We're a small forestry service crew. We build our own machines, keep them and sell the work. Dead branches on standing conifers spoil the timber, and sending a climber up with a saw is slow and risky. I want a battery-powered tree-climbing pruning robot: it goes up the stem on its own, takes the dead branches off as it climbs and comes back down, while the operator stands about 10 m away with a radio remote.

Stems run from 100 to 220 mm thick, tapered and knotty. Plan on 8 m of height, reached in under two and a half minutes on a clean stem. Branches go up to 30 mm, and stubs should be no longer than 5 mm. Two people carry it through the wood and put it on the tree, so 60 kg ready to work is the limit. The trees stand close together, so nothing may reach further than 0.75 m from the middle of the stem while it climbs. No cable to the ground, and an hour's work on a charge. It works outdoors from -10 to 40 °C. If the power dies up there it has to stay put, and no command may make it let go at height. The cutter must not be able to run unless the machine is properly on a tree.

We'll build about ten a year. Cost matters in a middling way: spend it on what keeps the machine on the tree, and keep the rest simple. A local metalwork shop makes the parts. We won't pay for moulds or dies at this number, and its deburring drum takes nothing longer than about 250 mm.

**Design reasoning**

**What the tree asks for**

Stems swell at the foot and thin out at the top, so I size for 90 to 250 mm and for 35 mm branches. I aim for 45 kg. The pieces add up to an estimated 52 kg, so the loads use 52 kg, or 510 N. The cutter adds about 100 N of feed force.

**Spiral, not straight up**

A machine that climbs straight needs knives all round the stem. On a 220 mm stem, with 50 mm cutters standing clear of the bark, that is π × 278 / 50, or about 18 cutters. One cutter on a turning ring would need a large bearing that opens. I let the whole machine spiral instead: slanted wheels give both climb and feed, and one cutter sweeps the bark.

The slant is set by hand between 7.5° and 17.5°. At 10° on a 250 mm stem a turn rises π × 250 × tan 10° = 138 mm. The knives are 200 mm long, so successive passes overlap by about 60 mm.

**Springs hold it, not its own weight**

A machine can grip by hanging off-centre. With wheels 0.5 m apart and a friction of 0.3, its centre of mass must then lie 0.5 / (2 × 0.3) = 0.83 m out, beyond the allowed reach. So I clamp.

Two driven 220 mm tyres sit on a sliding carriage, opposite four 125 mm idlers in a vee. A self-locking 1500 N screw actuator pushes the carriage through two coil springs. Each spring gives about 24 N/mm and is compressed 25 mm, which makes 1.2 kN in all. On a 250 mm stem the six wheels then press with about 2.6 kN together, and hanging needs a friction of 510 / 2600 = 0.20. The springs follow knots and keep their force without power.

From 250 down to 90 mm the carriage moves about 184 mm of the actuator's 220 mm stroke. The idlers sit on a bogie that rocks 3° each way, level with the actuator, so a tapered stem loads all of them.

**Torque at the tyres**

The thinnest stem is the worst case. At 17.5° the weight gives 510 × sin 17.5° = 153 N along the path. The cut acts at 74 mm radius against a bark radius of 45 mm, which adds 164 N. Shared by two tyres of 104 mm loaded radius, that is 16.5 N m each before rolling resistance.

A 0.95 N m motor on an 80:1 worm gives about 25 N m at an estimated creeping efficiency of 0.34. The drivers limit the peak to the reducer's 33 N m. At 3000 rpm the tyre rolls at 0.41 m/s.

Each tyre overhangs its bearings. With 840 N on the upper one, 80 mm from the main bearing, and a third of the weight (170 N) along its axle at the tread, the shaft carries 85 N m, or about 55 MPa at that bearing. The 20 mm seat in the hub sees about as much; its fatigue, with shoulder and key seat, is still to be worked out. A 6005 bearing locates the shaft and a 6004 floats.

**A ring that opens**

A C-shaped frame is quicker to put on, but 1500 N at 260 mm from its spine is 390 N m. On two 30 mm square rails with 2 mm walls that is about 100 MPa, roughly all that welded 6061 keeps. A closed ring carries most of it as pull.

So the frame is a triangle in plan, in two halves, hinged on one side and held by two spring latches on the other. The long nose holds the actuator, 31 mm to one side of the stem's centre line. The carriage slides on two 16 mm guide rods, which take the 1500 × 0.031 = 47 N m from that offset. Their end plates stand 266 mm apart, so a 250 mm stem passes with 8 mm to spare each side.

**Knives above everything else**

The knives start 44 mm above the top rail, so branches go before the frame arrives. The screw-on end head cuts to its centre and can enter a branch from below.

A 58 mm free-running ring rides on the bark just below the 50 mm knives and holds them 4 mm off. The cutter swings on a sprung arm. Stems from 90 to 250 mm use about 20° of its 30°.

At 20 mm/s a 35 mm branch means 50 × 35 × 20 = 35 cm³/s. At an estimated 25 J/cm³ that is 0.9 kW, within the 1 kW motor at 6000 rpm. A laser sensor looks ahead and slows the feed at each branch.

**Supply, cables and not letting go**

The pack holds 756 Wh. One harness runs in clips round the door, crosses the hinge with a slack loop and plugs into a junction box, from which a second cable loops to the carriage.

The stop button and the radio's stop relays open the contactor by wire. Two sensors in the carriage's web watch how far the yoke stands off it, and so how hard the springs press. While the key switch is at WORK, the release sensor blocks the actuator from retracting below about 1000 N. The cutter needs the grip sensor's signal, which comes from about 780 N, plus the door and both latch pins reported home. At SET the clamp can open, and the key switch cuts the drive of wheels and cutter.

**Making ten a year**

- Frame: sawn, bent and laser-cut aluminium, TIG welded. Tubes that the welds close get vent holes. Bent rails are 6061-T4, straight ones T6.
- Covers: laser-cut 5052, left flat, folded or rolled. They are too long for the drum, so their edges are brushed by hand to a 0.3 mm break. Small handled pieces are tumbled.
- Bearing housings and cutter arm are milled; shafts, hubs and spring guides are turned; rim halves are spun.
- Foot, chip guard and sensor hood are sintered nylon.
- Bought: motors, reducers, brakes, actuator, tyres, idlers, linear bushes, latches, cutter heads, battery and drivers.

**Assembly and service**

The two frames are welded first, and the hinge holes are drilled and reamed in line. Wheel units are built on the bench and screwed to the carriage, which drops into the main frame before rods, actuator and panels. The door takes control box, cutter, bogie, cover and battery. Then the halves are joined. With the door open, the battery comes out once its two plugs and one thumb screw are undone.

**Check against the brief**

- Stems 100 to 220 mm: met; stroke and arm cover 90 to 250 mm.
- 8 m in under 2.5 minutes: met by calculation; at the flattest working slant of 10° it climbs 71 mm/s, or 113 s.
- Branches of 30 mm: power is enough by estimate; to be tested.
- Stubs of 5 mm: 4 mm on smooth, straight bark; taper leaves more at the knives' upper end. A stem that thins from 220 to 100 mm over 8 m loses 1.5 mm of radius along the 200 mm knives, so 5.5 mm stays there: missed wherever no later pass trims it. A smaller ring is to be worked out, and taper and hollows are to be tested. A swelling of more than 4 mm is skimmed; whether the crew accepts that is still to be asked.
- 60 kg: met at an estimated 52 kg without the catch (see weak spots), though over my 45 kg aim; with it, to be weighed.
- 0.75 m reach: met, about 0.64 m on the thinnest stem.
- Radio control from 10 m, no ground cable: receiver, aerial and battery are on board; the hand transmitter, with stop button and key switch, is bought as a set with the receiver. The range is to be tested.
- One hour: not shown yet. The full pack lasts 756 / 600 = 1.26 h at an estimated 600 W average. Coming down at a quarter charge would leave only about 57 minutes, so the robot comes down at 15%: 0.85 × 756 / 600 = 1.07 h, with 113 Wh left for the way down. That is only 7% to spare, and a pack loses more than that at -10 °C, so the 600 W must be measured at work and a larger pack worked out for the cold.
- -10 to 40 °C outdoors: drives, radio and sensors are sealed. Rain also reaches the isolator in the control box's wall, the clamp's load washers and the two signal lamps, so these are bought sealed to IP65. Rain and battery life in the cold are to be tested; the heat in the closed control box and the drives at 40 °C has yet to be calculated.
- Stays put without power: worms, brakes and clamp screw all hold; grip on wet bark is to be tested. A climber then has to sling it and crank it free.
- No letting go, no cutting off the tree: at WORK the wired chains stop both, and the clamp keeps about 1000 N. On a 250 mm stem the six wheels then press with 2.13 kN, which asks for a friction of 510 / 2130 = 0.24; to be tested. At the grip sensor's 780 N it would be 0.31, over the 0.3 I reckon with, so retracting has a longer-reaching sensor of its own. With the catch, at up to 60 kg, 1000 N asks for 0.24 × 60 / 52 = 0.28, also to be tested. Sensor range and spring rate can each be off by a tenth, so the release point must be set by the load washers on every machine. The cutter goes by the 780 N, so only hollows over about (1200 − 780) / 48 = 9 mm may stop it. At SET the clamp can open, so the key stays on the ground, and the key switch cuts the wheels' drive, so that it can't climb like that.
- Ten a year without moulds or dies: met; the spun rims need a turned former. Cost: not costed; prices must be gathered before the first ten.

Weak spots: there is one clamp and no tether. A catch on the frame must bite the stem from both sides with toothed jaws if the machine slides, shut by its weight so that it holds without the clamp, also for the climber's sake; its trip and hold are to be worked out and tested, within the 8 kg left, less what a larger pack adds. Six slants must be set alike by hand. The edge of the upper tilt slot sees an estimated 168 MPa at full actuator force, still to be measured; its fatigue over knots needs a sum before release, and a thicker web if that falls short. The feet end at about 240, 300 and 340 mm below the frame, so off the tree the machine is laid down.

The model that follows doesn't have the catch yet. Next:

1. Work out, build and test the catch; no release before that.
2. Test release sensor and key switch on the machine, also before release.
3. Work out the fatigue of the web's tilt slots and of the wheel shafts, also before release.

design.py (build123d, millimetres) builds the pieces and their assembly, and ends with product, the parts list, where each made piece names the folder of its shop programs. Its other words: bodies: what moves as one, the first standing still; joins: how the copies of a body hold; joints: a tree, each at 0 in the pose drawn; stops: copies that meet at the end of a range; couples: gears, screws, belts and cables; springs: their two ends; cables: drawn only; order: each copy with the way it comes from, and how far; show: about six seconds of the product at work; stands: false if it is held, hung or bolted down; mounted: what a wall, door or bench holds; yearly: how many are made in a year; spec: the ratings, loads, sizes and flows of such a product; drives: what moves each axis; tools: tool points with their payload; unit: two parts of one bought reducer or screw; tolerances: datums, sizes and fits that matter, by piece. Part 1 of 5:

FILE: design.py
"""Tree-climbing pruning robot: a three-sided frame that is closed round a conifer and spirals up it on two slanted tyres."""
import math

from build123d import *


# Heights count from the underside of the bottom rails. On a flat side of the frame, s runs toward the nose
# (so does t on the near cut corner, but away from it on the far one) from the point that is nearest to the trunk, and d inward from the outer face.

# The tree and the robot's place on it
TRUNK_D, TRUNK_L = 175, 1800
HANG = 600  # bottom rails above the ground
HELIX = 12.5  # slant of all six wheels; it is set so that a turn rises 140 at most: 10 on a trunk of 250, 17.5 up to 140
TILT_RANGE = 5  # each way, in the curved slots

# Plan of the frame: distances of its faces from the trunk's axis
SIDE_R, FACE_R, BACK_R = 300, 345, 258
SIDE_TURN = 30  # the long sides against the nose's direction

# Stock sections and sheets
WALL = 2  # all tubes
RAIL, UPRIGHT = 30, 20
POST_W, POST_D = 35, 70
SPINE_W = 40  # door spines and bogie, as deep as a rail
TOP_TUBE, LEG_TUBE = 22, 25
VENT, VENT_AT = 4, 40  # in every tube that is welded shut
COVER_T, SHEET, THIN_PLATE, MID_PLATE, THICK_PLATE, PLATE, HEAVY_PLATE = 1, 1.5, 3, 4, 5, 6, 8
EDGE_BREAK, SHEET_CORNER = 0.3, 2  # on sheets and posts that hands or cables meet and that are too large to be tumbled

# Screws
PITCH = {3: 0.5, 4: 0.7, 5: 0.8, 6: 1, 8: 1.25, 10: 1.5}
CLEAR = {3: 3.4, 4: 4.5, 5: 5.5, 6: 6.6, 8: 9}
CAP_HEAD = {3: (5.5, 2.5), 4: (7, 3), 5: (8.5, 4), 6: (10, 5), 8: (13, 6)}  # ISO 4762: head, key
HEX_HEAD = {6: (10, 4), 8: (13, 5.3)}  # ISO 4017: across flats, height
BUTTON_HEAD = {4: (7.6, 2.2, 2.5), 5: (9.5, 2.75, 3)}  # ISO 7380: head, height, key
LOCK_NUT = {5: (8, 4.7, 6.2), 6: (10, 5.2, 7), 10: (16, 8.4, 11.4)}  # ISO 7040: across flats, hexagon, overall
WASHER = {5: (5.3, 10, 1), 6: (6.4, 12, 1.6), 8: (8.4, 16, 1.6)}  # ISO 7089
SHOULDER = {8: (6, 11, 4.6, 2.6, 13, 5.5), 12: (10, 16, 7.9, 3, 18, 8)}  # ISO 7379: thread and length, neck, head
CLINCH = {4: (7.9, 5.4), 5: (8.7, 6.4)}  # body, shank
KEY = {4: (20, 2.5, 1.8), 6: (28, 3.5, 2.8)}  # DIN 6885: length, depth in the shaft, in the hub
RIVET_NUT_HOLE, RIVET_NUT_HEAD = 7, 1
STANDOFF_D, STANDOFF_H = 4.2, 8
PLUG_HEAD, TAPPING_PILOT, ACCESS_HOLE = 2.5, 3.3, 11
OVERSIZE = 0.08  # of plastic bushes and plugs; a plug's ribs stand 0.5 proud and fold over in the tube
CLEVIS_THREAD, ARM_THREAD, TILT_THREAD, END_THREAD = 12, 14, 15, 18  # depths of the blind threads

# Main frame
MID_Z = 428  # underside of the middle rails
RAIL_LEVELS, FAR_LEVELS = (0, MID_Z), (60, MID_Z)  # the far side stands higher at the bottom
POST_TOP = 629
TOP_Z = POST_TOP + WALL + TOP_TUBE / 2
JOINT_S, JOINT_POST_FOOT = -8, -35
POST_VENT_D, POST_VENTS = 25, (80, 400)  # screws shut them after welding
RAIL_S = JOINT_S + POST_W
NOSE_S, NOSE_LEG_FOOT = 380, -237
NOSE_END = NOSE_S + POST_W
BOW_R, TOP_START = 50, -6
TOP_BEND = 53  # the least that this tube bears
NOSE_PLATE_S = 345
FOOT_SOLE, FOOT_PLUG, FOOT_BOLT = 3, 36, 23
WINDOW_S, WINDOW_Z, WINDOW_R = 160, 150, 50  # cut-out of the side panels
GUARD_Z, GUARD_H, GUARD_S = 35, 379, 490
GUARD_TURN, GUARD_FRONT, GUARD_RETURN = 66, 60, 70  # round the actuator's rear eye
GUARD_SCREWS = ((450, 87), (476, 215), (450, 371))  # s, z
GUARD_TAB_L, GUARD_TAB_W = 72, 20
BRACE_FOOT, BRACE_HEAD, BRACE_W, BRACE_D = (52, 218), (355, 400), 30, 16
BRACE_CLIPS = (83, 120)  # along the brace
BRACE_TAB_L, BRACE_TAB_HOLE = 40, 25
JUNCTION_S, JUNCTION_D, JUNCTION_Z, JUNCTION_L, JUNCTION_W, JUNCTION_H = 320, 16, 170, 110, 80, 40  # behind the side panel
JUNCTION_SCREWS, JUNCTION_FLOOR = (96, 66), 10
JUNCTION_OUTLETS = {"harness": (-36, 28), "actuator": (-5, 16), "beacon": (15, 16), "carriage": (40, 24)}  # along its top, and how wide
BEACON_S, BEACON_L, BEACON_W, BEACON_H = 298, 80, 40, 18
BEACON_SCREWS = ((-28, 11), (28, 11))
HARNESS_D, BUNDLE_D, LEAD_D, CLIP_BAND = 13, 18, 5, 1.4
CLIP_REACH = {HARNESS_D: 15, BUNDLE_D: 17, LEAD_D: 11}  # from the cable to the screw
CONDUIT_CLIP_S, CONDUIT_D = 235, 26
LAMP_CLIP_D, LAMP_CLIP_Z = 14, 590  # its screw, in the nose post; the vent opposite is shut by another
PLUG_D, PLUG_L, PLUG_THREAD, PLUG_GRIP = 28, 50, 23, 10  # the harness's round plug

# Frame joint: the hinge on the near side, the latch on the far side
BARREL_D, BARREL_L, KEEPER_L = 25, 26.5, 23  # the door hangs on the upper hinge; the three short barrels float 2.5 each way between their lugs
HINGE_S, HINGE_D = JOINT_S - BARREL_D / 2, BARREL_D / 2
PIN_D, PIN_HOLE, PIN_GRIP = 12, 12.3, 40
LATCH_D, LATCH_L, LATCH_THROW, LATCH_SCREWS, LATCH_TIP = 20, 100, 55, (22, 38), 24
HANDLE_D, HANDLE_L, HANDLE_Z, HANDLE_PARK = 8, 55, 22, 90
BUSH_D, BUSH_FLANGE, BUSH_COLLAR = 14, 20, 1
LUG_R, LUG_L, DOOR_SWING = 12, 55, 70
STOP_R, STOP_ANGLE, STOP_GAP = 60, 168, 6.5  # the door's stop screws, seen from the hinge
SENSOR_REACH, SENSOR_BACK, SENSOR_GAP = 12.5, 32, 1.5  # from the tab's root to the sensor, and from its target to the tab

# Door: the opposing half of the frame
DOOR_BEND, DOOR_START, DOOR_TOP_START = 105, -36, -26
UPRIGHT_S = -110
POST_T, POST_INSET = (-60, 94), 20  # the cradle's posts
BOX_T, BOX_POSTS = -35, 154  # middle and spacing of the control box's uprights
SPINE_Y = 85
SPLITTER_Z, SPLITTER_L, SPLITTER_W, SPLITTER_H, SPLITTER_SCREWS = 260, 104, 28, 18, 120
BACK_CLIPS_Y, BACK_CLIP_Z, HIGH_CLIP_Z, FACE_CLIP = (-160, -10, 125), 6, 530, (25, 28)  # where the cables pass their clips
# The branch sensor, behind the cover: its beam leans inward and grazes the bark over the near idlers, where trunks of all sizes lie alike
SCOUT_CLEAR, SCOUT_BACK, SCOUT_Z, SCOUT_LEAN = 12, 220, 600, 33  # beam to bark, from there back to the window, the window's height, beam to plumb
SCOUT_NUT, SCOUT_OUT, SCOUT_SCREWS, SCOUT_TAB, SCOUT_TAB_W = (24, 4), 8, (-38, -18), (-68, -8), 24
HOOD_L, HOOD_ROOM, HOOD_WALL = 45, 15, 2.5
COVER_START, COVER_END_Y, COVER_CORNER, COVER_Z, COVER_H = -55, 185, 15, 2, 648
COVER_SCREWS_Y = (-120, 150)
OPENING_W, OPENING_Z, OPENING_H = 162, 36, 294  # behind the hatch
HATCH_W, HATCH_TAB_W, HATCH_TAB_L, HATCH_SCREWS_T = 174, 100, 28, (-15, 45)
EYE_T, EYE_Z, EYE_ROOM = 37, 545, 36
PANEL_HOLE = 22.3  # IEC 60947 lamps and buttons

# Cradle, legs and battery
CRADLE_Z, CRADLE_ARM_L = -212, 100
CRADLE_D = POST_INSET + RAIL / 2  # inner faces of the posts
CRADLE_BOLTS = (30, 70)  # along the arm
GUSSET_H, GUSSET_L, GUSSET_RIM = 87, 95, 16
STAY_W = 74
CLAMP_W, CLAMP_H, CLAMP_GAP, CLAMP_SCREWS = 50, 29.5, 0.5, (38, 32)
LEG_D, LEG_Z, LEG_L = 211, -340, 380
LEG_BAR_T, LEG_BAR_START, LEG_BAR_SLOTS = 10, 42, ((54, 76), (92, 130), (146, 176))  # along d
SLEEVE_D, SLEEVE_L = 12, 20  # round the leg bar's bolts, inside the arm
REAR_LEG_Y, REAR_LEG_L = 140, 296
AERIAL_T, AERIAL_D, AERIAL_Z = -108, 27, -157
AERIAL_BASE, AERIAL_L, AERIAL_OUTLET = 55, 85, 8  # mounting sleeve, radiator, the lead's outlet below
BAY_T, BAY_W, BAY_D, BAY_Z, BAY_H = 25, 162, 118, -90, 115
BAY_VENTS, BAY_VENT_Z, BAY_VENT_W, BAY_VENT_H = (-30, 18), 85, 40, 30  # in its outer wall
PACK_W, PACK_D, PACK_H = 157, 95, 190
PACK_POLES, POLE_D, POLE_L, POLE_THREAD = {"plus": (-58, 8), "minus": (-58, -28)}, 24, 62, 20  # a plug for each pole
PAD_T, PAD_W, PAD_H = BAY_D - 2 * SHEET - PACK_D, 140, 100
HOLDER_T, HOLDER_D, HOLDER_W, HOLDER_REACH = 15, 19, 20, 40

# Idlers: all four sit on one bogie, which rocks on the door, so that all six wheels share the clamp's force on a tapered or knotty trunk.
# Their vee keeps each of them pressed with 140 N or more under the cutter's feed, on trunks of 90 to 250
IDLER_D, IDLER_W, IDLER_HUB, AXLE_L = 125, 32, 41, 50
VEE, IDLER_LEVELS = 36, (70, 475)
IDLER_ANGLES = (180 - VEE, 180 + VEE)
SINK, TYRE_SINK = 0.5, 6  # an idler's tread and a tyre under the clamp's force
IDLER_R = (TRUNK_D + IDLER_D) / 2 - SINK
IDLER_BAR_R, IDLER_BAR_SHORT, IDLER_BOLT = 235, 40, 14  # outer face of the bars, and how far they end short of the idlers
IDLER_TAB_W, IDLER_TAB_L, IDLER_TAB_END, FORK_W = 50, 90, 18, 50
BOGIE_Z, BOGIE_ROCK, BOGIE_STOP_Z, BOGIE_LUG_R = 270, 3, 60, 11
BOGIE_BARREL_L, BOGIE_BOLT_L = SPINE_W - 3.5, SPINE_W + 2 * THICK_PLATE
FORK_GAP, FORK_NOSE, FORK_BEND = IDLER_HUB + 0.8, 16, 13

# Wheel units; z runs along the axle, from the tyre's middle toward the frame
TYRE_D, TYRE_W, TREAD_H, BEAD_SQUEEZE = 220, 65, 2, 1.5
RIM_D, RIM_W, RIM_FLANGE, RIM_T = 100, 48, 122, 2.5  # 4 inch rim
WHEEL_X = (TRUNK_D + TYRE_D) / 2 - TYRE_SINK
WHEEL_LEVELS = (-112, 570)
HUB_D, HUB_Z, HUB_END, HUB_FLANGE, HUB_FLANGE_T = 32, -8, 30, 88, 8
HUB_BORE, HUB_PCD, RIM_BOLTS = 20, 76, 6
END_WASHER_D, END_WASHER_T = 32, 5
SEAL_COVER_Z, SEAL_COVER_L, SEAL_COVER_H, SEAL_COVER_BORE = 42, 88, 30, 41
SEAL_D, SEAL_W, SEAL_GRIP, COUNTERBORE_D, COUNTERBORE_H = 47, 7, 0.3, 11, 14  # seal 30 x 47 x 7
BLOCK_Z = SEAL_COVER_Z + SEAL_COVER_H
BLOCK_BACK, BLOCK_L, BLOCK_W, BLOCK_H = 52, 87, 70, 63
BLOCK_RIB, POCKET_DEPTH, POCKET_R = 6, 3, 5.5  # two pockets in each side
CORE_D, CORE_AT = 14, (-41, 20)  # two lightening holes
PIVOT_Z, PIVOT_D, PIVOT_GRIP, PIVOT_DEPTH, TILT_SCREW_R = 104, 10, 0.03, 14, 20
MAIN_BEARING, TAIL_BEARING = (25, 47, 12, 32), (20, 42, 12, 27)  # 6005 and 6004: bore, outside, width, inner ring
MAIN_BEARING_Z, TAIL_BEARING_Z, END_FLOAT = 74, 117, 0.2
SLIP, GRIP = 0.02, 0.01  # off a shaft for a sliding seat, on it for a bearing seat
COLLAR_D, STUB_D, SHAFT_END = 30, 18, 200
CIRCLIP = {25: (23.9, 1.2, 3, 4.4), 20: (19, 1.2, 2.6, 4)}  # DIN 471: groove, thickness, width, lug
HUB_KEY_Z, STUB_KEY_Z = 11, 172
REDUCER_Z, REDUCER_H, REDUCER_PCD, REDUCER_SPIGOT = BLOCK_Z + BLOCK_H, 78, 75, 60  # worm reducer size 40
REDUCER_W, REDUCER_L, REDUCER_BODY = 100, 121.5, 73
OIL_PLUG_X, OIL_PLUG_Z = 31, 160
RECESS_H, WORM_OFFSET, WORM_FACE, WORM_RATIO = 3, 40, 70, 80
MOTOR_D, MOTOR_L, MOTOR_PCD, MOTOR_SPIGOT, MOTOR_SHAFT, MOTOR_SEAT = 90, 44, 75, 60, 11, 40  # flange IEC 63 B14

# Brakes, sealed covers and encoders; z counts from the motor's back
BRAKE_D, BRAKE_L, BRAKE_PCD, BRAKE_BORE, BRAKE_THREAD = 48, 16, 42, 6, 10
CAP_D, CAP_TOP_D, CAP_H, CAP_ROOM, CAP_FLOOR, CAP_GAP = 58, 50, 26, 34, 1.5, 0.2
O_RING_D, O_RING_CORD, O_RING_ROOM, LEAD_HOLE, LEAD_Z = 50, 2, 1.5, 7, 10
MAGNET_D, MAGNET_H, MAGNET_GAP, CARRIER_D, CARRIER_Z, REAR_SHAFT_L, ENCODER_D, ENCODER_H = 6, 2.5, 0.5, 10, 10, 17, 30, 10
MAGNET_Z = CAP_H - CAP_FLOOR - MAGNET_GAP - MAGNET_H

# Carriage and clamp
WEB_T = HEAVY_PLATE
WEB_X = WHEEL_X - BLOCK_BACK - WEB_T
WEB_W, WEB_Z, WEB_H, WING_W, WING_H = 224, -44, 546, 350, 62
WING_CORNER, WING_ROOT = 8, 30  # the wide roots spread the linear bushes' moment along the ribs' welds
WEB_WINDOWS = (((0, 100), 180, 100), ((0, 375), 130, 60), ((-50, 265), 80, 110))  # middle, width and height of each
RIB_Y, RIB_D, RIB_TIP, RIB_TAPER = 104, 105, 25, 130  # the ribs run past both bearing blocks
GROMMET_AT, GROMMET_HOLE = (86, 242), 25
DRIVER_X, DRIVER_LEVELS, DRIVER_SCREWS = 52, (190, 300), (60, 84)  # on the far rib
DRIVER_W, DRIVER_SOCKETS, DRIVER_SOCKET_H = 80, {"encoder": -38, "brake": -19, "supply": 0, "motor": 19, "load": 38}, 10
GUIDE_Y, GUIDE_Z, GUIDE_D, GUIDE_BORE, GUIDE_X, GUIDE_L = 150, 365, 16, 7, -45, 360
GUIDE_OUT = 10  # the rods stand out of their plates, in which they slide as the frame flexes
HANGER_X = GUIDE_X - GUIDE_OUT + GUIDE_L
GUIDE_ARM_Y, GUIDE_ARM_TURN, GUIDE_PLATE_W, HANGER_W = 222, 6, 34, 24  # the arms leave the posts there, and turn in to clear the control box
GUIDE_MITRE = SIDE_TURN + GUIDE_ARM_TURN
GUIDE_GUSSET_L, GUIDE_GUSSET_W, GUIDE_GUSSET_TOE, GUIDE_GUSSET_SNIPE = 60, 28, 4, 3  # along the arm, along the post, the blunt ends, room for the arm's weld
SLIDE_D, SLIDE_L, SLIDE_FLANGE, SLIDE_FLANGE_T, SLIDE_PCD = 32, 103, 42, 8, 43  # triple linear bush with a centre flange
ACTUATOR_X, ACTUATOR_Y, ACTUATOR_Z = 539, 31, BOGIE_Z  # its rear eye, in line with the bogie's pivot
ACTUATOR_SHUT, STROKE, ACTUATOR_EYE, ACTUATOR_ROOM = 325, 220, 20, 42
ACTUATOR_MOTOR = (38, 114)  # from the rear eye down to the motor, and along to its gland's end
EYE_PIN_D, EYE_HOLE, EYE_GAP = 6, 6.1, 20.5
ANCHOR_LEVELS, CLEVIS_T, CLEVIS_WINDOW, CLEVIS_SCREW_Y, CLEVIS_PLAY = (ACTUATOR_Z - 68, ACTUATOR_Z + 34), 25, (-45, 15), 8, 0.2
YOKE_T, YOKE_W, YOKE_L, SPRING_SPACING, SPRING_BOLT_L = 16, 32, 167, 80, 100
YOKE_HEAD, GRIP_SENSOR_Z = 55, 200  # the yoke's longer, lower end is the target of grip sensor and release sensor
YOKE_TAIL_L, YOKE_TAIL_T = 60, 6  # that end bears no load, so it is thinner
RELEASE_SENSOR_AT, RELEASE_SENSOR_OUT = (ACTUATOR_Y, 170), 0.5
CELL_D, CELL_H = 30, 8  # load washer
SPRING_D, SPRING_WIRE, SPRING_COILS, SPRING_FREE, SPRING_L = 26, 4, 10, 93, 68
SPRING_GUIDE_D, SPRING_SEAT_D, SPRING_SEAT_T, SPRING_SPARE = 17, 28, 3, 8
SPRING_SQUEEZE = SPRING_BOLT_L - BUSH_COLLAR - WEB_T - CELL_H - SPRING_L - SPRING_SEAT_T
YOKE_FACE_X = WEB_X - BUSH_COLLAR - SPRING_SQUEEZE
ROD_EYE_X = YOKE_FACE_X - YOKE_T + ACTUATOR_EYE / 2
EXTENDED = ACTUATOR_X - ACTUATOR_SHUT - ROD_EYE_X

# Cutter, behind the trunk; its heights count from the underside of its arm
ARM_PIVOT_X, ARM_Z, ARM_L, ARM_H, ARM_WEB = -200, 570, 164, 67, 14  # the pivot stands over the far spine, so that the feed acts nearly along the arm
ARM_HUB_D, ARM_BOSS_D, ARM_BOSS_H, ARM_LIP, LIP_BORE, ARM_RANGE = 26, 44, 105, 3, 33, (-16, 14)  # the boss passes 3 clear of the stubs
ARM_BOLT_L, ARM_STOP_R, ARM_SPRING_R, ARM_SCREWS = 80, 34, 70, (100, 130)
BRACKET_W, BRACKET_GAP, BRACKET_BEND, SPRING_ANCHOR = 50, 69.5, 6.5, (5, -115)
ARM_SPRING_D, ARM_SPRING_WIRE, ARM_SPRING_COILS, ARM_SPRING_FREE, ARM_SPRING_Z, SPRING_PIN_D = 18, 2.5, 30, 108, -15.5, 8
SPINDLE_BEARING, WAVE_RING, WAVE_H, RING_H = (25, 37, 7, 28.8), (31, 36), 2, 10  # 6805
UPPER_BEARING_Z = ARM_BOSS_H - ARM_LIP - WAVE_H - SPINDLE_BEARING[2]
FOLLOWER_D, FOLLOWER_H, FOLLOWER_LIP = 58, 12, 2
SNAP_GROOVE_D, SNAP_GROOVE_W, SNAP_T, SNAP_W, SNAP_GAP = 38.2, 1.6, 1.5, 2.3, 8  # snap ring SB 37, without lugs
SNAP_Z = -SPINDLE_BEARING[2] - SNAP_GROOVE_W
FOLLOWER_Z = UPPER_BEARING_Z + SPINDLE_BEARING[2] + RING_H
HEAD_Z, HEAD_D, HEAD_L, HEAD_KNIVES, HEAD_TWIST = FOLLOWER_Z + SPINDLE_BEARING[2] + RING_H, 50, 100, 4, 90
HEAD_BORE, HEAD_HOOK, END_RELIEF = 20, 5, 15
NOSE_THREAD, NOSE_PITCH, NOSE_PILOT, NOSE_RELIEF, NOSE_THREAD_L = 16, 1.5, 8, (13.7, 6), 17  # the arbor's end, for the screw-on head
LOCK_D, LOCK_Z, LOCK_DEPTH, TOMMY_D, TOMMY_Z, LOCK_SCREW_L = 8, 34, 10, 10, 55, 12  # holes for a pin through boss and arbor, and for a bar through the end head
ARBOR_END, ARBOR_STUB, ARBOR_BODY, HEAD_KEY_Z = -38, 12, 28, HEAD_Z + HEAD_L / 2
ARBOR_TOP = HEAD_Z + HEAD_L + NOSE_PILOT + NOSE_RELIEF[1] + NOSE_THREAD_L
PULLEY_Z, PULLEY_KEY_Z, PULLEY_HUB, PULLEY_HUB_D, PULLEY_FLANGE, PULLEY_FACE = -39, -25, 8, 24, 1.5, 17
BELT_PITCH, BELT_W, BELT_TEETH, PULLEY_TEETH, BELT_TURN = 5, 15, 60, 20, 80  # HTD 5M
BELT_CENTRES = (BELT_TEETH - PULLEY_TEETH) * BELT_PITCH / 2
CUTTER_MOTOR_D, CUTTER_MOTOR_L, CUTTER_MOTOR_PCD, CUTTER_MOTOR_SPIGOT = 80, 100, 70, 30  # its screws lie clear of pulley and belt
CUTTER_OUTLETS = {"hall": 70, "brake": 84}  # the brake's cores run on in the Hall sensors' lead
BELT_SLACK = 2  # the motor's travel each way in its slots
CHIP_GUARD_R, CHIP_GUARD_H, CHIP_GUARD_WALL, CHIP_GUARD_EARS = (22, 45), 39, 2.5, ((55, 43), (55, -43), (152, 0))

# Control box on the far corner; u runs across, v upward, from the middle of its floor
BOX_W, BOX_L, BOX_H, BOX_Z, BOX_SCREWS_V = 186, 300, 78, 250, 120
LID_H, LID_PLAY, LID_SCREW_H, LID_SCREW_V, GASKET_T, GASKET_SQUEEZE, GASKET_W = 25, 0.2, 66, 100, 6, 2, 8
GLAND_H, CORNER_SEAL = 40, 10
GLANDS = {"cutter": (25, 40, 1), "harness": (20, -52, 1), "plus": (16, -44, -1), "minus": (16, -76, -1), "radio": (16, 72, -1),
          "eyes": (12, -22, 1), "hall": (12, 8, 1), "sensors": (12, 74, 1), "vent": (12, 20, -1)}  # thread, u, top or bottom
RECEIVER_L, RECEIVER_W, RECEIVER_H, RECEIVER_SCREWS, RECEIVER_AT = 100, 54, 34, 116, (0, 30)  # on the box's side: v, and height over the floor
STOP_AT, ISOLATOR_AT, MODE_AT = (40, -100), (-15, -100), (-28, -57)
FUSE_AT, CONTACTOR_AT, TERMINALS_AT, FOOT_SPAN = (-60, -85, 90), (20, -55, 0), (-52, 90, 90), 44  # u, v, turn
CONTROLLER_AT, CONTROLLER_SCREWS = (20, 85), (76, 40)
BOARD_AT, BOARD_W, BOARD_L, BOARD_T, BOARD_SCREWS = (0, 5), 120, 80, 1.6, (110, 70)
BOARD_PLUGS = {"supply": (-43.5, 30), "beacon": (-18, 32), "signals": (-4.5, 32), "cutter": (12.5, 32), "eyes": (27, 32), "sensors": (40.5, 32),
               "relays": (7.5, -33), "coil": (22, -32), "stop": (38, -32), "radio": (52, -18)}

UP = (Align.CENTER, Align.CENTER, Align.MIN)
DOWN = (Align.CENTER, Align.CENTER, Align.MAX)
CORNER = (Align.MIN, Align.MIN)
FLIP = Rot(180, 0, 0)
UPRIGHT_XZ = Rot(90, 0, 0)  # stands a flat piece in a side's plane; its thickness goes outward
UPRIGHT_YZ = Location(Plane.YZ)


def sin(angle):
    return math.sin(math.radians(angle))


def cos(angle):
    return math.cos(math.radians(angle))


def polar(r, angle):
    return r * cos(angle), r * sin(angle)


def circle_of(pcd, count, start=45):
    return [polar(pcd / 2, start + k * 360 / count) for k in range(count)]


def corners_of(across, along):
    return [(i * across / 2, j * along / 2) for i in (-1, 1) for j in (-1, 1)]


def at(point, z, x=None):
    """A place at the point whose z axis has the given direction."""
    return Location(Plane(origin=point, z_dir=z, x_dir=x))


def plan(s, d, hand=1):
    """x and y of a point on the near (1) or far (-1) side."""
    return s * cos(SIDE_TURN) + (SIDE_R - d) * sin(SIDE_TURN), hand * (s * sin(SIDE_TURN) - (SIDE_R - d) * cos(SIDE_TURN))


def door_corners(d):
    """The door's four corners at a depth, from the hinge round to the latch."""
    bend = 2 * SIDE_TURN
    first = plan(((SIDE_R - d) * cos(bend) - (FACE_R - d)) / sin(bend), d)
    second = (d - BACK_R, ((BACK_R - d) * cos(bend) - (FACE_R - d)) / sin(bend))
    return [first, second, (second[0], -second[1]), (first[0], -first[1])]


def nose_line(start, d):
    """From the near side round the tip of the triangle to the far side."""
    return [plan(start, d), ((SIDE_R - d) / sin(SIDE_TURN), 0), plan(start, d, -1)]


def door_line(start, d):
    return [plan(start, d), *door_corners(d), plan(start, d, -1)]


def drill(places, d, depth):
    """Holes that go in from each place, against its z axis."""
    with Locations(*places):
        Cylinder(d / 2, depth, align=DOWN, mode=Mode.SUBTRACT)


def tap(places, d, depth):
    """Blind threads, drilled three pitches deeper."""
    drill(places, d, depth)
    drill(places, d - PITCH[d], depth + 3 * PITCH[d])


def holes(points, d):
    """Round holes in the sketch at hand."""
    with Locations(*points):
        Circle(d / 2, mode=Mode.SUBTRACT)


def tilt_slot(centre, r, turn, d):
    """Curved slot in the sketch at hand, whose ends stop a screw at the ends of the tilt's range."""
    half = TILT_RANGE - math.degrees((CLEAR[d] - d) / 2 / r)
    SlotArc(CenterArc(centre, r, turn - half, 2 * half, mode=Mode.PRIVATE), CLEAR[d], mode=Mode.SUBTRACT)


def steps(*rounds):
    """Diameters along the z axis, each as (d, from, to)."""
    for d, low, high in rounds:
        with Locations((0, 0, low)):
            Cylinder(d / 2, high - low, align=UP)


def bore(d, low, high):
    drill([(0, 0, high)], d, high - low)


def rims(part, d, *heights):
    """The round edges of one diameter at the given heights."""
    return [e for e in part.edges().filter_by(GeomType.CIRCLE)
            if abs(2 * e.radius - d) < 0.001 and any(abs(e.arc_center.Z - z) < 0.001 for z in heights)]


def socket(z, across, depth):
    with BuildSketch(Plane.XY.offset(z)) as hexagon:
        RegularPolygon(across / 2, 6, major_radius=False)
    extrude(hexagon.sketch, amount=-depth, mode=Mode.SUBTRACT)


def key_seat(width, d, z):
    """DIN 6885 seat on the +y side of a shaft."""
    length, depth, _ = KEY[width]
    with BuildSketch(Plane(origin=(0, d / 2 - depth, z), x_dir=(0, 0, 1), z_dir=(0, 1, 0))) as seat:
        SlotOverall(length, width)
    extrude(seat.sketch, amount=width, mode=Mode.SUBTRACT)


def keyed_bore(width, d, low, high):
    """Bore with a DIN 6885 keyway on its +y side."""
    bore(d, low, high)
    with Locations((0, 0, low)):
        Box(width, d / 2 + KEY[width][2], high - low, align=(Align.CENTER, Align.MIN, Align.MIN), mode=Mode.SUBTRACT)


def strip(points, radii, t, plane=Plane.XY):
    """Section of a folded sheet: the points follow one face, and the metal lies to their right."""
    with BuildSketch(plane) as section:
        with BuildLine():
            FilletPolyline(*points, radius=radii)
            offset(amount=t, side=Side.RIGHT)
        make_face()
    return section.sketch


def across_sheet(part, t):
    """The short edges at the corners of a sheet's outline."""
    return part.edges().filter_by(GeomType.LINE).filter_by(lambda e: abs(e.length - t) < 0.001)


def break_edges(part, t):
    """Both sides of a sheet's outline and windows."""
    corners = across_sheet(part, t)
    cut = part.faces().filter_by(lambda face: any(e in corners for e in face.edges()))
    chamfer([e for face in cut for e in face.edges() if e not in corners and not e.is_closed], EDGE_BREAK)


def break_rim(tray):
    """Both sides of a folded tray's rim, and the ends of its walls."""
    rim, ends = tray.edges().group_by(Axis.Z)[-1], tray.edges().filter_by(Axis.Z).group_by(SortBy.LENGTH)[-1]
    chamfer([e for e in rim + ends if e not in across_sheet(tray, SHEET)], EDGE_BREAK)


def box_tube(w, h, length, vented=True):
    with BuildPart() as tube:
        with BuildSketch():
            Rectangle(w, h)
            Rectangle(w - 2 * WALL, h - 2 * WALL, mode=Mode.SUBTRACT)
        extrude(amount=length)
        if vented:
            drill([at((0, h / 2, VENT_AT), (0, 1, 0))], VENT, WALL)
    return tube.part


def bent_bar(points, radius, section):
    """A section swept along a level line with round bends; the section's y is upward."""
    with BuildPart() as bar:
        with BuildLine() as path:
            FilletPolyline(*points, radius=radius)
        heading = Vector(points[1]) - Vector(points[0])
        with BuildSketch(Plane(origin=points[0], z_dir=heading, x_dir=Vector(0, 0, 1).cross(heading))):
            add(section)
        sweep(path=path.wire())
    return bar.part


def round_section(d):
    with BuildSketch() as section:
        Circle(d / 2)
        Circle(d / 2 - WALL, mode=Mode.SUBTRACT)
    return section.sketch


def folded_tray(w, length, h):
    """A floor with four walls, to outside sizes; the corners meet edge to edge for the weld, with a relief below."""
    bend, relief = 2 * SHEET, 3 * SHEET
    with BuildPart() as tray:
        for plane, across, along in ((Plane.XZ, w, length), (Plane.YZ, length, w)):
            inner = across / 2 - SHEET
            extrude(strip([(-inner, h), (-inner, SHEET), (inner, SHEET), (inner, h)], SHEET, SHEET, plane), amount=along / 2 - bend, both=True)
            with BuildSketch(plane):
                with Locations((inner, relief), (-inner - SHEET, relief)):
                    Rectangle(SHEET, h - relief, align=CORNER)
            extrude(amount=along / 2 - SHEET - 0.2, both=True)
    return tray.part


# Where the faces, the wheels and the cutter stand
ROBOT = Pos(0, 0, HANG)
NEAR = ROBOT * Rot(0, 0, SIDE_TURN) * Pos(0, -SIDE_R)
FAR = ROBOT * Rot(0, 0, 180 - SIDE_TURN) * Pos(0, -SIDE_R)
FACE = ROBOT * Rot(0, 0, -SIDE_TURN) * Pos(0, -FACE_R)
FAR_FACE = ROBOT * Rot(0, 0, 180 + SIDE_TURN) * Pos(0, -FACE_R)
BACK = ROBOT * Rot(0, 0, -90) * Pos(0, -BACK_R)
HANDS = (1, -1)
PIVOT_R = math.hypot(ARM_PIVOT_X, SPINE_Y)
ARM_ANGLE = math.degrees(math.acos((PIVOT_R**2 + ARM_L**2 - ((TRUNK_D + FOLLOWER_D) / 2) ** 2) / (2 * PIVOT_R * ARM_L)) - math.asin(SPINE_Y / PIVOT_R))
IDLER_BAR_MID = IDLER_BAR_R - SPINE_W / 2
BEAM_X, BEAM_L = -IDLER_BAR_MID * cos(VEE) - RAIL / 2 * sin(VEE), 2 * IDLER_BAR_MID * sin(VEE) - RAIL * cos(VEE)
BOGIE_X = BEAM_X - RAIL / 2 - BARREL_D / 2
BOGIE_REACH = BOGIE_X + BACK_R - RAIL  # from the spines to the pivot
ARM_SPRING_SPAN = math.dist(SPRING_ANCHOR, polar(ARM_SPRING_R, ARM_ANGLE))
HOOK_REACH = (SPRING_PIN_D + ARM_SPRING_WIRE) / 2  # from a pin's axis to the middle of the wire behind it
ARM_SPRING_L = ARM_SPRING_SPAN + 2 * HOOK_REACH
BRACE_L = math.dist(BRACE_FOOT, BRACE_HEAD)
GUIDE_ARM_L = ((JOINT_S + GUIDE_ARM_Y * sin(SIDE_TURN)) / cos(SIDE_TURN) - GUIDE_X - PLATE) / cos(GUIDE_ARM_TURN)
GUIDE_END_Y = GUIDE_ARM_Y - GUIDE_ARM_L * sin(GUIDE_ARM_TURN)
SCOUT_SEAT = TOP_Z - TOP_TUBE / 2 - SCOUT_Z  # from the window up to the top of its tab


def side(hand, s, d, z):
    return (NEAR if hand == 1 else FAR) * Pos(hand * s, d, z)


def on_door(face, point, z_dir):
    """A place on one of the door's faces, in the coordinates of the door's rails and cover."""
    return ROBOT.inverse() * face * at(point, z_dir)


# ---- Main frame: TIG-welded aluminium, left bare

POST_SCREWS = [at((-POST_W / 2, POST_VENT_D - POST_D / 2, z - JOINT_POST_FOOT), (-1, 0, 0)) for z in POST_VENTS]


def make_joint_post():
    with BuildPart() as post:
        add(box_tube(POST_W, POST_D, POST_TOP - JOINT_POST_FOOT, vented=False))
        chamfer(post.edges().filter_by(Plane.XY), EDGE_BREAK)
        drill(POST_SCREWS, TAPPING_PILOT, WALL)
    return post.part


def make_nose_post():
    with BuildPart() as post:
        add(box_tube(POST_W, POST_D, POST_TOP - NOSE_LEG_FOOT, vented=False))
        chamfer(post.edges().filter_by(Plane.XY), EDGE_BREAK)
        drill([at((POST_W / 2, 0, FOOT_BOLT), (1, 0, 0))], CLEAR[6], POST_W)
        drill([at((POST_W / 2, LAMP_CLIP_D - POST_D / 2, LAMP_CLIP_Z - NOSE_LEG_FOOT), (1, 0, 0))], TAPPING_PILOT, POST_W)
    return post.part


def make_post_cap():
    with BuildPart() as cap:
        with BuildSketch():
            RectangleRounded(POST_W - WALL, POST_D - WALL, 1)
        extrude(amount=WALL)
    return cap.part


def make_near_rail():
    with BuildPart() as rail:
        add(box_tube(RAIL, RAIL, NOSE_S - RAIL_S))
        drill([at((-RAIL / 2, CONDUIT_D - CLIP_REACH[HARNESS_D] - RAIL / 2, CONDUIT_CLIP_S - RAIL_S), (-1, 0, 0))], TAPPING_PILOT, WALL)
    return rail.part


def make_far_rail():
    return box_tube(RAIL, RAIL, NOSE_END - RAIL_S, vented=False)


def make_bow_stub():
    """Reaches down from the far bottom rail to the bow."""
    return box_tube(RAIL, RAIL, FAR_LEVELS[0], vented=False)


def make_nose_bow():
    with BuildSketch() as flat:
        Rectangle(MID_PLATE, RAIL)
    return bent_bar(nose_line(NOSE_END, MID_PLATE / 2), BOW_R - MID_PLATE / 2, flat.sketch)


def make_nose_plate():
    """Ties the far rail to the nose post."""
    land = 6
    with BuildPart() as plate:
        with BuildSketch():
            Polygon(plan(NOSE_S + WALL, POST_D), plan(NOSE_END, POST_D), plan(NOSE_END, POST_D / 2),
                    plan(NOSE_END - land, land, -1), plan(NOSE_PLATE_S, land, -1), align=None)
        extrude(amount=MID_PLATE)
    return plate.part


def make_top_rail():
    return bent_bar(nose_line(TOP_START, TOP_TUBE / 2), TOP_BEND, round_section(TOP_TUBE))


def make_guide_arm():
    with BuildPart() as arm:
        with Locations((0, 0, -RAIL)):
            add(box_tube(RAIL, RAIL, GUIDE_ARM_L + 2 * RAIL, vented=False))
        split(bisect_by=Plane(origin=(0, 0, GUIDE_ARM_L), z_dir=(sin(GUIDE_MITRE), 0, -cos(GUIDE_MITRE))))  # against the post
        split(bisect_by=Plane(origin=(0, 0, 0), z_dir=(-sin(GUIDE_ARM_TURN), 0, cos(GUIDE_ARM_TURN))))  # against the guide plate
        drill([at((0, RAIL / 2, VENT_AT), (0, 1, 0))], VENT, WALL)
    return arm.part


def make_guide_gusset():
    """Carries a guide arm's top or bottom wall out to the post's corner; the origin is where the arm's outer wall meets the post."""
    x, y = polar(GUIDE_GUSSET_W, 90 - GUIDE_MITRE)
    toe_x, toe_y = polar(GUIDE_GUSSET_TOE, 180 - GUIDE_MITRE)
    with BuildPart() as gusset:
        with BuildSketch() as outline:
            Polygon((0, 0), (x, y), (x + toe_x, y + toe_y), (-GUIDE_GUSSET_L, GUIDE_GUSSET_TOE), (-GUIDE_GUSSET_L, 0), align=None)
            chamfer(outline.vertices().sort_by_distance((0, 0, 0))[0], GUIDE_GUSSET_SNIPE)
        extrude(amount=THIN_PLATE)
    return gusset.part


def make_guide_plate():
    reach = round(GUIDE_END_Y - GUIDE_Y + GUIDE_PLATE_W / 2)
    with BuildPart() as plate:
        with BuildSketch():
            Circle(GUIDE_PLATE_W / 2)
            Rectangle(reach, GUIDE_PLATE_W, align=(Align.MIN, Align.CENTER))
            holes([(0, 0)], GUIDE_D + 0.25)
        extrude(amount=PLATE)
    return plate.part


def make_guide_hanger():
    with BuildPart() as hanger:
        with BuildSketch():
            Circle(HANGER_W / 2)
            Rectangle(HANGER_W, MID_Z - GUIDE_Z, align=(Align.CENTER, Align.MIN))
            holes([(0, 0)], CLEAR[8])
        extrude(amount=PLATE)
    return hanger.part


def make_anchor_plate():
    """Reaches round the nose post to the actuator's rear eye."""
    x, y = ACTUATOR_X, ACTUATOR_Y
    with BuildPart() as plate:
        with BuildSketch():
            Polygon(plan(NOSE_END, 12), (x + 18, y - 23), (x + 18, y + 13), (x + 6, y + 21), (x - 38, y + 21),
                    plan(NOSE_S + 5, POST_D), plan(NOSE_END, POST_D), align=None)
            holes([(x, y - CLEVIS_SCREW_Y), (x, y + CLEVIS_SCREW_Y)], CLEAR[6])
        extrude(amount=PLATE)
    return plate.part


def make_guard_tab():
    with BuildPart() as tab:
        with BuildSketch() as outline:
            Rectangle(GUARD_TAB_L, GUARD_TAB_W, align=(Align.MIN, Align.CENTER))
            fillet(outline.vertices().group_by(Axis.X)[-1], 4)
            holes([(s - NOSE_END, 0) for s, _ in GUARD_SCREWS[:2]], 5)
        extrude(amount=PLATE)
    return tab.part


def make_brace_tab():
    with BuildPart() as tab:
        with BuildSketch() as outline:
            Rectangle(BRACE_TAB_L, BRACE_W, align=(Align.MIN, Align.CENTER))
            fillet(outline.vertices().group_by(Axis.X)[-1], 10)
            holes([(BRACE_TAB_HOLE, 0)], 6)
        extrude(amount=PLATE)
    return tab.part


def make_junction_plate():
    """The middle of the junction box is the origin."""
    with BuildPart() as plate:
        with BuildSketch() as outline:
            with Locations((-JUNCTION_L / 2, 0)):
                Rectangle(NOSE_S - JUNCTION_S + JUNCTION_L / 2, JUNCTION_W, align=(Align.MIN, Align.CENTER))
            fillet(outline.vertices().group_by(Axis.X)[0], 6)
            RectangleRounded(70, 44, 10, mode=Mode.SUBTRACT)
            holes(corners_of(*JUNCTION_SCREWS), 4)
        extrude(amount=MID_PLATE)
    return plate.part


def make_beacon_tab():
    with BuildPart() as tab:
        with BuildSketch():
            RectangleRounded(BEACON_L, BEACON_W, 8)
            holes(BEACON_SCREWS, CLEAR[4])
        extrude(amount=THIN_PLATE)
    return tab.part


def knuckle_barrel(length):
    with BuildPart() as barrel:
        steps((BARREL_D, 0, length))
        bore(BUSH_D, 0, length)
        chamfer(barrel.edges().filter_by(GeomType.CIRCLE), 0.5)
    return barrel.part


def make_hinge_barrel():
    return knuckle_barrel(BARREL_L)


def make_latch_barrel():
    """The lower hinge and the bogie's near knuckle take the same short barrel."""
    return knuckle_barrel(KEEPER_L)


def make_stop_bracket():
    """Spans the post's whole width and holds the door's stop screw; the hinge's axis is the origin."""
    x, y = polar(STOP_R, STOP_ANGLE)
    with BuildPart() as bracket:
        with BuildSketch() as outline:
            Polygon((HINGE_D, -HINGE_D), (HINGE_D, POST_D - HINGE_D), (x - 10, y + 8), (x - 10, y - 11), (-LUG_R, -HINGE_D), align=None)
            fillet(outline.vertices().filter_by(lambda v: v.X < 0), 8)
            holes([(0, 0)], SHOULDER[PIN_D][4] + 1)
            holes([(x, y)], 8)
        extrude(amount=HEAVY_PLATE)
    return bracket.part


# ---- What is screwed or bonded to the main frame

def make_brace(brushed=True):
    with BuildPart() as brace:
        with BuildSketch():
            SlotCenterPoint((BRACE_L / 2, 0), (0, 0), BRACE_W)
            holes([(0, 0), (BRACE_L, 0)], CLEAR[6])
            holes([(along, -BRACE_W / 4) for along in BRACE_CLIPS], CLEAR[5])
        extrude(amount=MID_PLATE)
        if brushed:
            break_edges(brace, MID_PLATE)
    return brace.part


def side_panel(low, end, brushed):
    top = MID_Z + RAIL
    with BuildPart() as panel:
        with BuildSketch() as outline:
            Polygon((JOINT_S, low), (end, low), (end, top), (WINDOW_S, top), (WINDOW_S, WINDOW_Z), (JOINT_S, WINDOW_Z), align=None)
            inside = outline.vertices().sort_by_distance((WINDOW_S, WINDOW_Z))
            fillet(inside[1:], SHEET_CORNER)
            fillet(outline.vertices().sort_by_distance((WINDOW_S, WINDOW_Z))[0], WINDOW_R)
        extrude(amount=COVER_T)
        if brushed:
            break_edges(panel, COVER_T)
    return panel.part


def make_near_panel(brushed=True):
    return side_panel(RAIL_LEVELS[0], NOSE_END, brushed)


def make_far_panel(brushed=True):
    """Ends short of the actuator's gearbox, under the nose guard."""
    return side_panel(FAR_LEVELS[0], NOSE_END - RAIL / 2, brushed)


def make_nose_guard(brushed=True):
    corner = (GUARD_S + GUARD_FRONT * cos(GUARD_TURN), GUARD_FRONT * sin(GUARD_TURN))
    last = (corner[0] - GUARD_RETURN * sin(SIDE_TURN), corner[1] + GUARD_RETURN * cos(SIDE_TURN))
    with BuildPart() as guard:
        extrude(strip([(NOSE_END + 1, 0), (GUARD_S, 0), corner, last], SHEET, SHEET), amount=GUARD_H, dir=(0, 0, 1))
        fillet(across_sheet(guard, SHEET), SHEET_CORNER)
        if brushed:
            break_edges(guard, SHEET)
        drill([at((s, -SHEET, z - GUARD_Z), (0, -1, 0)) for s, z in GUARD_SCREWS], CLEAR[5] + 0.5, SHEET)
    return guard.part


def make_foot():
    w, d = POST_W - 2 * WALL - 0.4, POST_D - 2 * WALL - 0.4
    with BuildPart() as foot:
        with BuildSketch():
            RectangleRounded(POST_W, POST_D, 2)
        extrude(amount=-FOOT_SOLE)
        with BuildSketch():
            RectangleRounded(w, d, 2)
        extrude(amount=FOOT_PLUG)
        chamfer(foot.edges().group_by(Axis.Z)[-1], 1)
        with BuildSketch(Plane.XY.offset(2)):
            with Locations((0, -18), (0, 18)):
                RectangleRounded(w - 7, 22, 3)
        extrude(amount=FOOT_PLUG, mode=Mode.SUBTRACT)
        drill([at((w / 2, 0, FOOT_BOLT), (1, 0, 0))], CLEAR[6] + 0.4, w)
        drill([(0, -18, 2), (0, 18, 2)], VENT, FOOT_SOLE + 2)  # drains the post
    return foot.part


# ---- Door: TIG-welded aluminium, left bare

def door_rail():
    with BuildSketch() as section:
        Rectangle(RAIL, RAIL)
        Rectangle(RAIL - 2 * WALL, RAIL - 2 * WALL, mode=Mode.SUBTRACT)
    d = RAIL / 2
    with BuildPart() as rail:
        add(bent_bar(door_line(DOOR_START, d), DOOR_BEND - d, section.sketch))
        drill([at((-BACK_R, y, 0), (-1, 0, 0)) for y in COVER_SCREWS_Y], TAPPING_PILOT, WALL)
    return rail.part


def make_door_middle_rail():
    t, d = FACE_CLIP
    with BuildPart() as rail:
        add(door_rail())
        drill([on_door(FACE, (t, d - CLIP_REACH[HARNESS_D], RAIL / 2), (0, 0, 1))], TAPPING_PILOT, WALL)
    return rail.part


def make_door_bottom_rail():
    with BuildPart() as rail:
        add(door_rail())
        drill([on_door(FACE, (t, RAIL / 2, -RAIL / 2), (0, 0, -1)) for t in HATCH_SCREWS_T], RIVET_NUT_HOLE, WALL)
        drill([at((RAIL - BACK_R, y, BACK_CLIP_Z + CLIP_REACH[BUNDLE_D] - RAIL / 2), (1, 0, 0)) for y in BACK_CLIPS_Y], TAPPING_PILOT, WALL)
    return rail.part


def make_door_top_rail():
    d = TOP_TUBE / 2
    with BuildPart() as rail:
        add(bent_bar(door_line(DOOR_TOP_START, d), DOOR_BEND - d, round_section(TOP_TUBE)))
        drill([on_door(FACE, (t, d, d), (0, 0, 1)) for t in HATCH_SCREWS_T], RIVET_NUT_HOLE, d)
    return rail.part


def make_long_upright():
    """The far one carries the sensor splitter, the near one a harness clip."""
    with BuildPart() as upright:
        add(box_tube(UPRIGHT, RAIL, MID_Z - RAIL))
        drill([at((0, RAIL / 2, SPLITTER_Z - RAIL + way * SPLITTER_SCREWS / 2), (0, 1, 0)) for way in (1, -1)], TAPPING_PILOT, WALL)
    return upright.part


def make_door_spine():
    return box_tube(SPINE_W, RAIL, MID_Z - RAIL)


def make_box_upright():
    with BuildPart() as upright:
        add(box_tube(UPRIGHT, RAIL, MID_Z - RAIL, vented=False))
        for face, d in ((1, CLEAR[5] + 0.5), (-1, ACCESS_HOLE)):  # the screws' heads pass the outer wall
            drill([at((0, face * RAIL / 2, BOX_Z - RAIL + way * BOX_SCREWS_V), (0, face, 0)) for way in (1, -1)], d, WALL)
    return upright.part


def upper_post(w):
    with BuildPart() as post:
        add(box_tube(w, RAIL, TOP_Z - TOP_TUBE / 2 - MID_Z - RAIL, vented=False))
        drill([at((0, RAIL / 2, HIGH_CLIP_Z - CLIP_REACH[BUNDLE_D] - MID_Z - RAIL), (0, 1, 0))], TAPPING_PILOT, WALL)
    return post.part


def make_short_upright():
    return upper_post(UPRIGHT)


def make_cutter_post():
    """Stands in line with the far spine, which carries the cutter's moment down to the bottom rail."""
    return upper_post(SPINE_W)

def plain_lug(t):
    with BuildPart() as lug:
        with BuildSketch() as outline:
            Rectangle(LUG_L, 2 * LUG_R, align=(Align.MAX, Align.CENTER))
            fillet(outline.vertices().group_by(Axis.X)[0], 4)
            Circle(LUG_R)
            holes([(0, 0)], PIN_HOLE)
        extrude(amount=t)
    return lug.part


def make_hinge_lug():
    return plain_lug(THICK_PLATE)


def make_latch_lug():
    with BuildPart() as lug:
        add(plain_lug(HEAVY_PLATE))
        drill([(-x, 0, HEAVY_PLATE) for x in LATCH_SCREWS], 5, HEAVY_PLATE)
    return lug.part


def make_stop_lug():
    """The upper lug of a hinge; the stop screw meets the end of its slot at the door's full swing."""
    rim, first = STOP_R + LUG_R, STOP_ANGLE - DOOR_SWING
    flare = math.degrees(math.asin(LUG_R / rim))
    ends = [polar(rim, first - flare), polar(rim, 180 + flare)]
    with BuildPart() as lug:
        with BuildSketch() as outline:
            with BuildLine():
                RadiusArc((0, -LUG_R), polar(LUG_R, first - 90), -LUG_R)
                Line(polar(LUG_R, first - 90), ends[0])
                RadiusArc(*ends, -rim)
                Line(ends[1], (0, -LUG_R))
            make_face()
            fillet(outline.vertices().sort_by_distance((0, 0))[2:], 6)
            holes([(0, 0)], PIN_HOLE)
            SlotArc(CenterArc((0, 0), STOP_R, first + 0.5, DOOR_SWING + 1, mode=Mode.PRIVATE), CLEAR[8], mode=Mode.SUBTRACT)
        extrude(amount=THICK_PLATE)
    return lug.part


def make_sensor_tab():
    with BuildPart() as tab:
        with BuildSketch():
            Circle(LUG_R)
            Rectangle(SENSOR_REACH, 2 * LUG_R, align=(Align.MIN, Align.CENTER))
            holes([(0, 0)], 12.3)
        extrude(amount=THIN_PLATE)
    return tab.part


def make_branch_sensor_tab():
    """The sensor's window lies under the origin."""
    start, end = SCOUT_TAB
    with BuildPart() as tab:
        with BuildSketch():
            with Locations(((start + end) / 2, 0)):
                RectangleRounded(end - start, SCOUT_TAB_W, 4)
            holes([(x, 0) for x in SCOUT_SCREWS], 5)
        extrude(amount=PLATE)
    return tab.part


def make_bogie_lug():
    root = BOGIE_REACH + RAIL - 4
    with BuildPart() as lug:
        with BuildSketch() as outline:
            Polygon((0, -BOGIE_LUG_R), (0, BOGIE_LUG_R), (-BOGIE_REACH, SPINE_W / 2), (-root, SPINE_W / 2), (-root, -SPINE_W / 2), (-BOGIE_REACH, -SPINE_W / 2), align=None)
            fillet(outline.vertices().group_by(Axis.X)[0], 4)
            Circle(BOGIE_LUG_R)
            holes([(0, 0)], PIN_HOLE)
        extrude(amount=THICK_PLATE)
    return lug.part


def make_cutter_bracket():
    """Its lower leg runs on to the spring's anchor."""
    back, top = RAIL - BACK_R - ARM_PIVOT_X, THICK_PLATE + BRACKET_GAP
    w, (ax, ay) = BRACKET_W / 2, SPRING_ANCHOR
    with BuildPart() as legs:
        with BuildSketch() as lower:
            Polygon((back - 1, -w), (ax - 13, -w), (ax - 13, ay - 11), (ax + 13, ay - 11), (ax + 13, w), (back - 1, w), align=None)
            fillet(lower.vertices().filter_by(lambda v: v.X > -10), 8)
        extrude(amount=top / 2)
        with BuildSketch(Plane.XY.offset(top / 2)) as upper:
            with Locations((back - 1, -w)):
                Rectangle(ARM_STOP_R + 14 - back, BRACKET_W, align=CORNER)
            fillet(upper.vertices().group_by(Axis.X)[-1], 8)
        extrude(amount=top)
    inner = back + THICK_PLATE
    with BuildPart() as bracket:
        extrude(strip([(60, top), (inner, top), (inner, THICK_PLATE), (60, THICK_PLATE)], BRACKET_BEND, THICK_PLATE, Plane.XZ), amount=20 - ay, both=True)
        add(legs.part, mode=Mode.INTERSECT)
        drill([(0, 0, top + THICK_PLATE)], PIN_D + 0.1, top + THICK_PLATE)
        drill([(ax, ay, THICK_PLATE)], CLEAR[6], THICK_PLATE)
        with BuildSketch(Plane.XY.offset(top)):  # the stop screw's head runs in here
            SlotArc(CenterArc((0, 0), ARM_STOP_R, ARM_ANGLE + ARM_RANGE[0] + 0.5, ARM_RANGE[1] - ARM_RANGE[0] - 1, mode=Mode.PRIVATE), CAP_HEAD[6][0] + 0.6)
        extrude(amount=THICK_PLATE, mode=Mode.SUBTRACT)
    return bracket.part


def make_cradle_post():
    return box_tube(UPRIGHT, RAIL, -CRADLE_Z, vented=False)


def make_cradle_arm():
    with BuildPart() as arm:
        add(box_tube(UPRIGHT, RAIL, CRADLE_ARM_L, vented=False))
        for face, d in ((1, CLEAR[6]), (-1, SLEEVE_D + 0.2)):  # the sleeves pass one wall and stand on the other
            drill([at((face * UPRIGHT / 2, 0, along), (face, 0, 0)) for along in CRADLE_BOLTS], d, WALL)
    return arm.part


def make_cradle_tie():
    return box_tube(UPRIGHT, RAIL, POST_T[1] - POST_T[0] - UPRIGHT)


def make_gusset():
    land = 12
    with BuildPart() as gusset:
        with BuildSketch(mode=Mode.PRIVATE) as window:
            Polygon((GUSSET_RIM, GUSSET_RIM), (GUSSET_L - 2 * GUSSET_RIM, GUSSET_RIM), (GUSSET_RIM, GUSSET_H - 2 * GUSSET_RIM + 4), align=None)
            fillet(window.vertices(), 4)
        with BuildSketch():
            Polygon((0, 6), (6, 0), (GUSSET_L, 0), (GUSSET_L, land), (land, GUSSET_H), (0, GUSSET_H), align=None)
            add(window.sketch, mode=Mode.SUBTRACT)
        extrude(amount=THIN_PLATE)
    return gusset.part


def make_stay_plate():
    with BuildPart() as plate:
        with BuildSketch():
            Rectangle(STAY_W, BAY_Z - CRADLE_Z - RAIL, align=CORNER)
        extrude(amount=THIN_PLATE)
    return plate.part


def make_battery_bay():
    with BuildPart() as bay:
        add(folded_tray(BAY_W, BAY_D, BAY_H))
        drill([at((BAY_W / 2, BAY_D / 2 - 11, 11), (1, 0, 0))], 8, SHEET)  # drain
        with BuildSketch(Plane.XZ.offset(BAY_D / 2)):
            with Locations(*[(x, BAY_VENT_Z) for x in BAY_VENTS]):
                RectangleRounded(BAY_VENT_W, BAY_VENT_H, 3)
        extrude(amount=-SHEET, mode=Mode.SUBTRACT)
    return bay.part


PACK_TOP = BAY_Z + SHEET + PACK_H


def make_holder_post():
    return box_tube(UPRIGHT, RAIL, PACK_TOP - PLATE - RAIL)


def make_holder_cap():
    with BuildPart() as cap:
        with BuildSketch():
            RectangleRounded(UPRIGHT - WALL, RAIL - WALL, 1)
            holes([(0, HOLDER_D - RAIL / 2)], 6)
        extrude(amount=PLATE)
    return cap.part


def make_aerial_plate():
    with BuildPart() as plate:
        with BuildSketch() as outline:
            with Locations((-CLAMP_W / 2, 0)):
                Rectangle(POST_T[0] - UPRIGHT / 2 - AERIAL_T + CLAMP_W / 2, CLAMP_W, align=(Align.MIN, Align.CENTER))
            fillet(outline.vertices().group_by(Axis.X)[0], 3)
            holes(corners_of(*CLAMP_SCREWS), 5)
        extrude(amount=PLATE)
    return plate.part


def round_leg(length):
    with BuildPart() as leg:
        extrude(round_section(LEG_TUBE), amount=length)
    return leg.part


def make_rear_leg():
    return round_leg(REAR_LEG_L)


# ---- What is screwed or bonded to the door

def make_front_leg():
    return round_leg(LEG_L)


def make_leg_bar():
    with BuildPart() as bar:
        with BuildSketch() as outline:
            with Locations((LEG_BAR_START, 0)):
                Rectangle(LEG_D - LEG_BAR_START, RAIL, align=(Align.MIN, Align.CENTER))
            with Locations((LEG_D, 0)):
                Rectangle(CLAMP_W, CLAMP_W)
            fillet(outline.vertices(), 3)
            for start, end in LEG_BAR_SLOTS:
                SlotCenterPoint(((start + end) / 2, 0), (start, 0), CLEAR[6] + 0.6, mode=Mode.SUBTRACT)
            holes([(LEG_D + x, y) for x, y in corners_of(*CLAMP_SCREWS)], 5)
        extrude(amount=LEG_BAR_T)
    return bar.part


def make_tube_clamp():
    """Presses a 25 mm tube against the plate that lies on z = 0."""
    with BuildPart() as clamp:
        with BuildSketch(Plane.XZ):
            with Locations((0, CLAMP_GAP)):
                Rectangle(CLAMP_W, CLAMP_H, align=(Align.CENTER, Align.MIN))
            holes([(0, LEG_TUBE / 2)], LEG_TUBE)
            Rectangle(LEG_TUBE, LEG_TUBE, mode=Mode.SUBTRACT)
        extrude(amount=CLAMP_W / 2, both=True)
        drill([(x, y, CLAMP_GAP + CLAMP_H) for x, y in corners_of(*CLAMP_SCREWS)], CLEAR[5], CLAMP_H)
    return clamp.part


def make_door_cover(brushed=True):
    near, rear = door_corners(0)[:2]
    with BuildPart() as cover:
        section = strip([(-BACK_R, COVER_END_Y), rear, near, plan(COVER_START, 0)], [COVER_CORNER, DOOR_BEND], COVER_T, Plane.XY.offset(COVER_Z))
        extrude(section, amount=COVER_H, dir=(0, 0, 1))
        fillet(across_sheet(cover, COVER_T), SHEET_CORNER)
        with BuildSketch(Plane(ROBOT.inverse() * FACE * UPRIGHT_XZ)):
            with Locations((0, OPENING_Z + OPENING_H / 2)):
                RectangleRounded(OPENING_W, OPENING_H, 5)
            with Locations((-EYE_T, EYE_Z), (EYE_T, EYE_Z)):
                Circle(EYE_ROOM / 2)
        extrude(amount=COVER_T, mode=Mode.SUBTRACT)
        if brushed:
            break_edges(cover, COVER_T)
        drill([at((-BACK_R - COVER_T, y, z + RAIL / 2), (-1, 0, 0)) for y in COVER_SCREWS_Y for z in RAIL_LEVELS], CLEAR[5], COVER_T)
    return cover.part
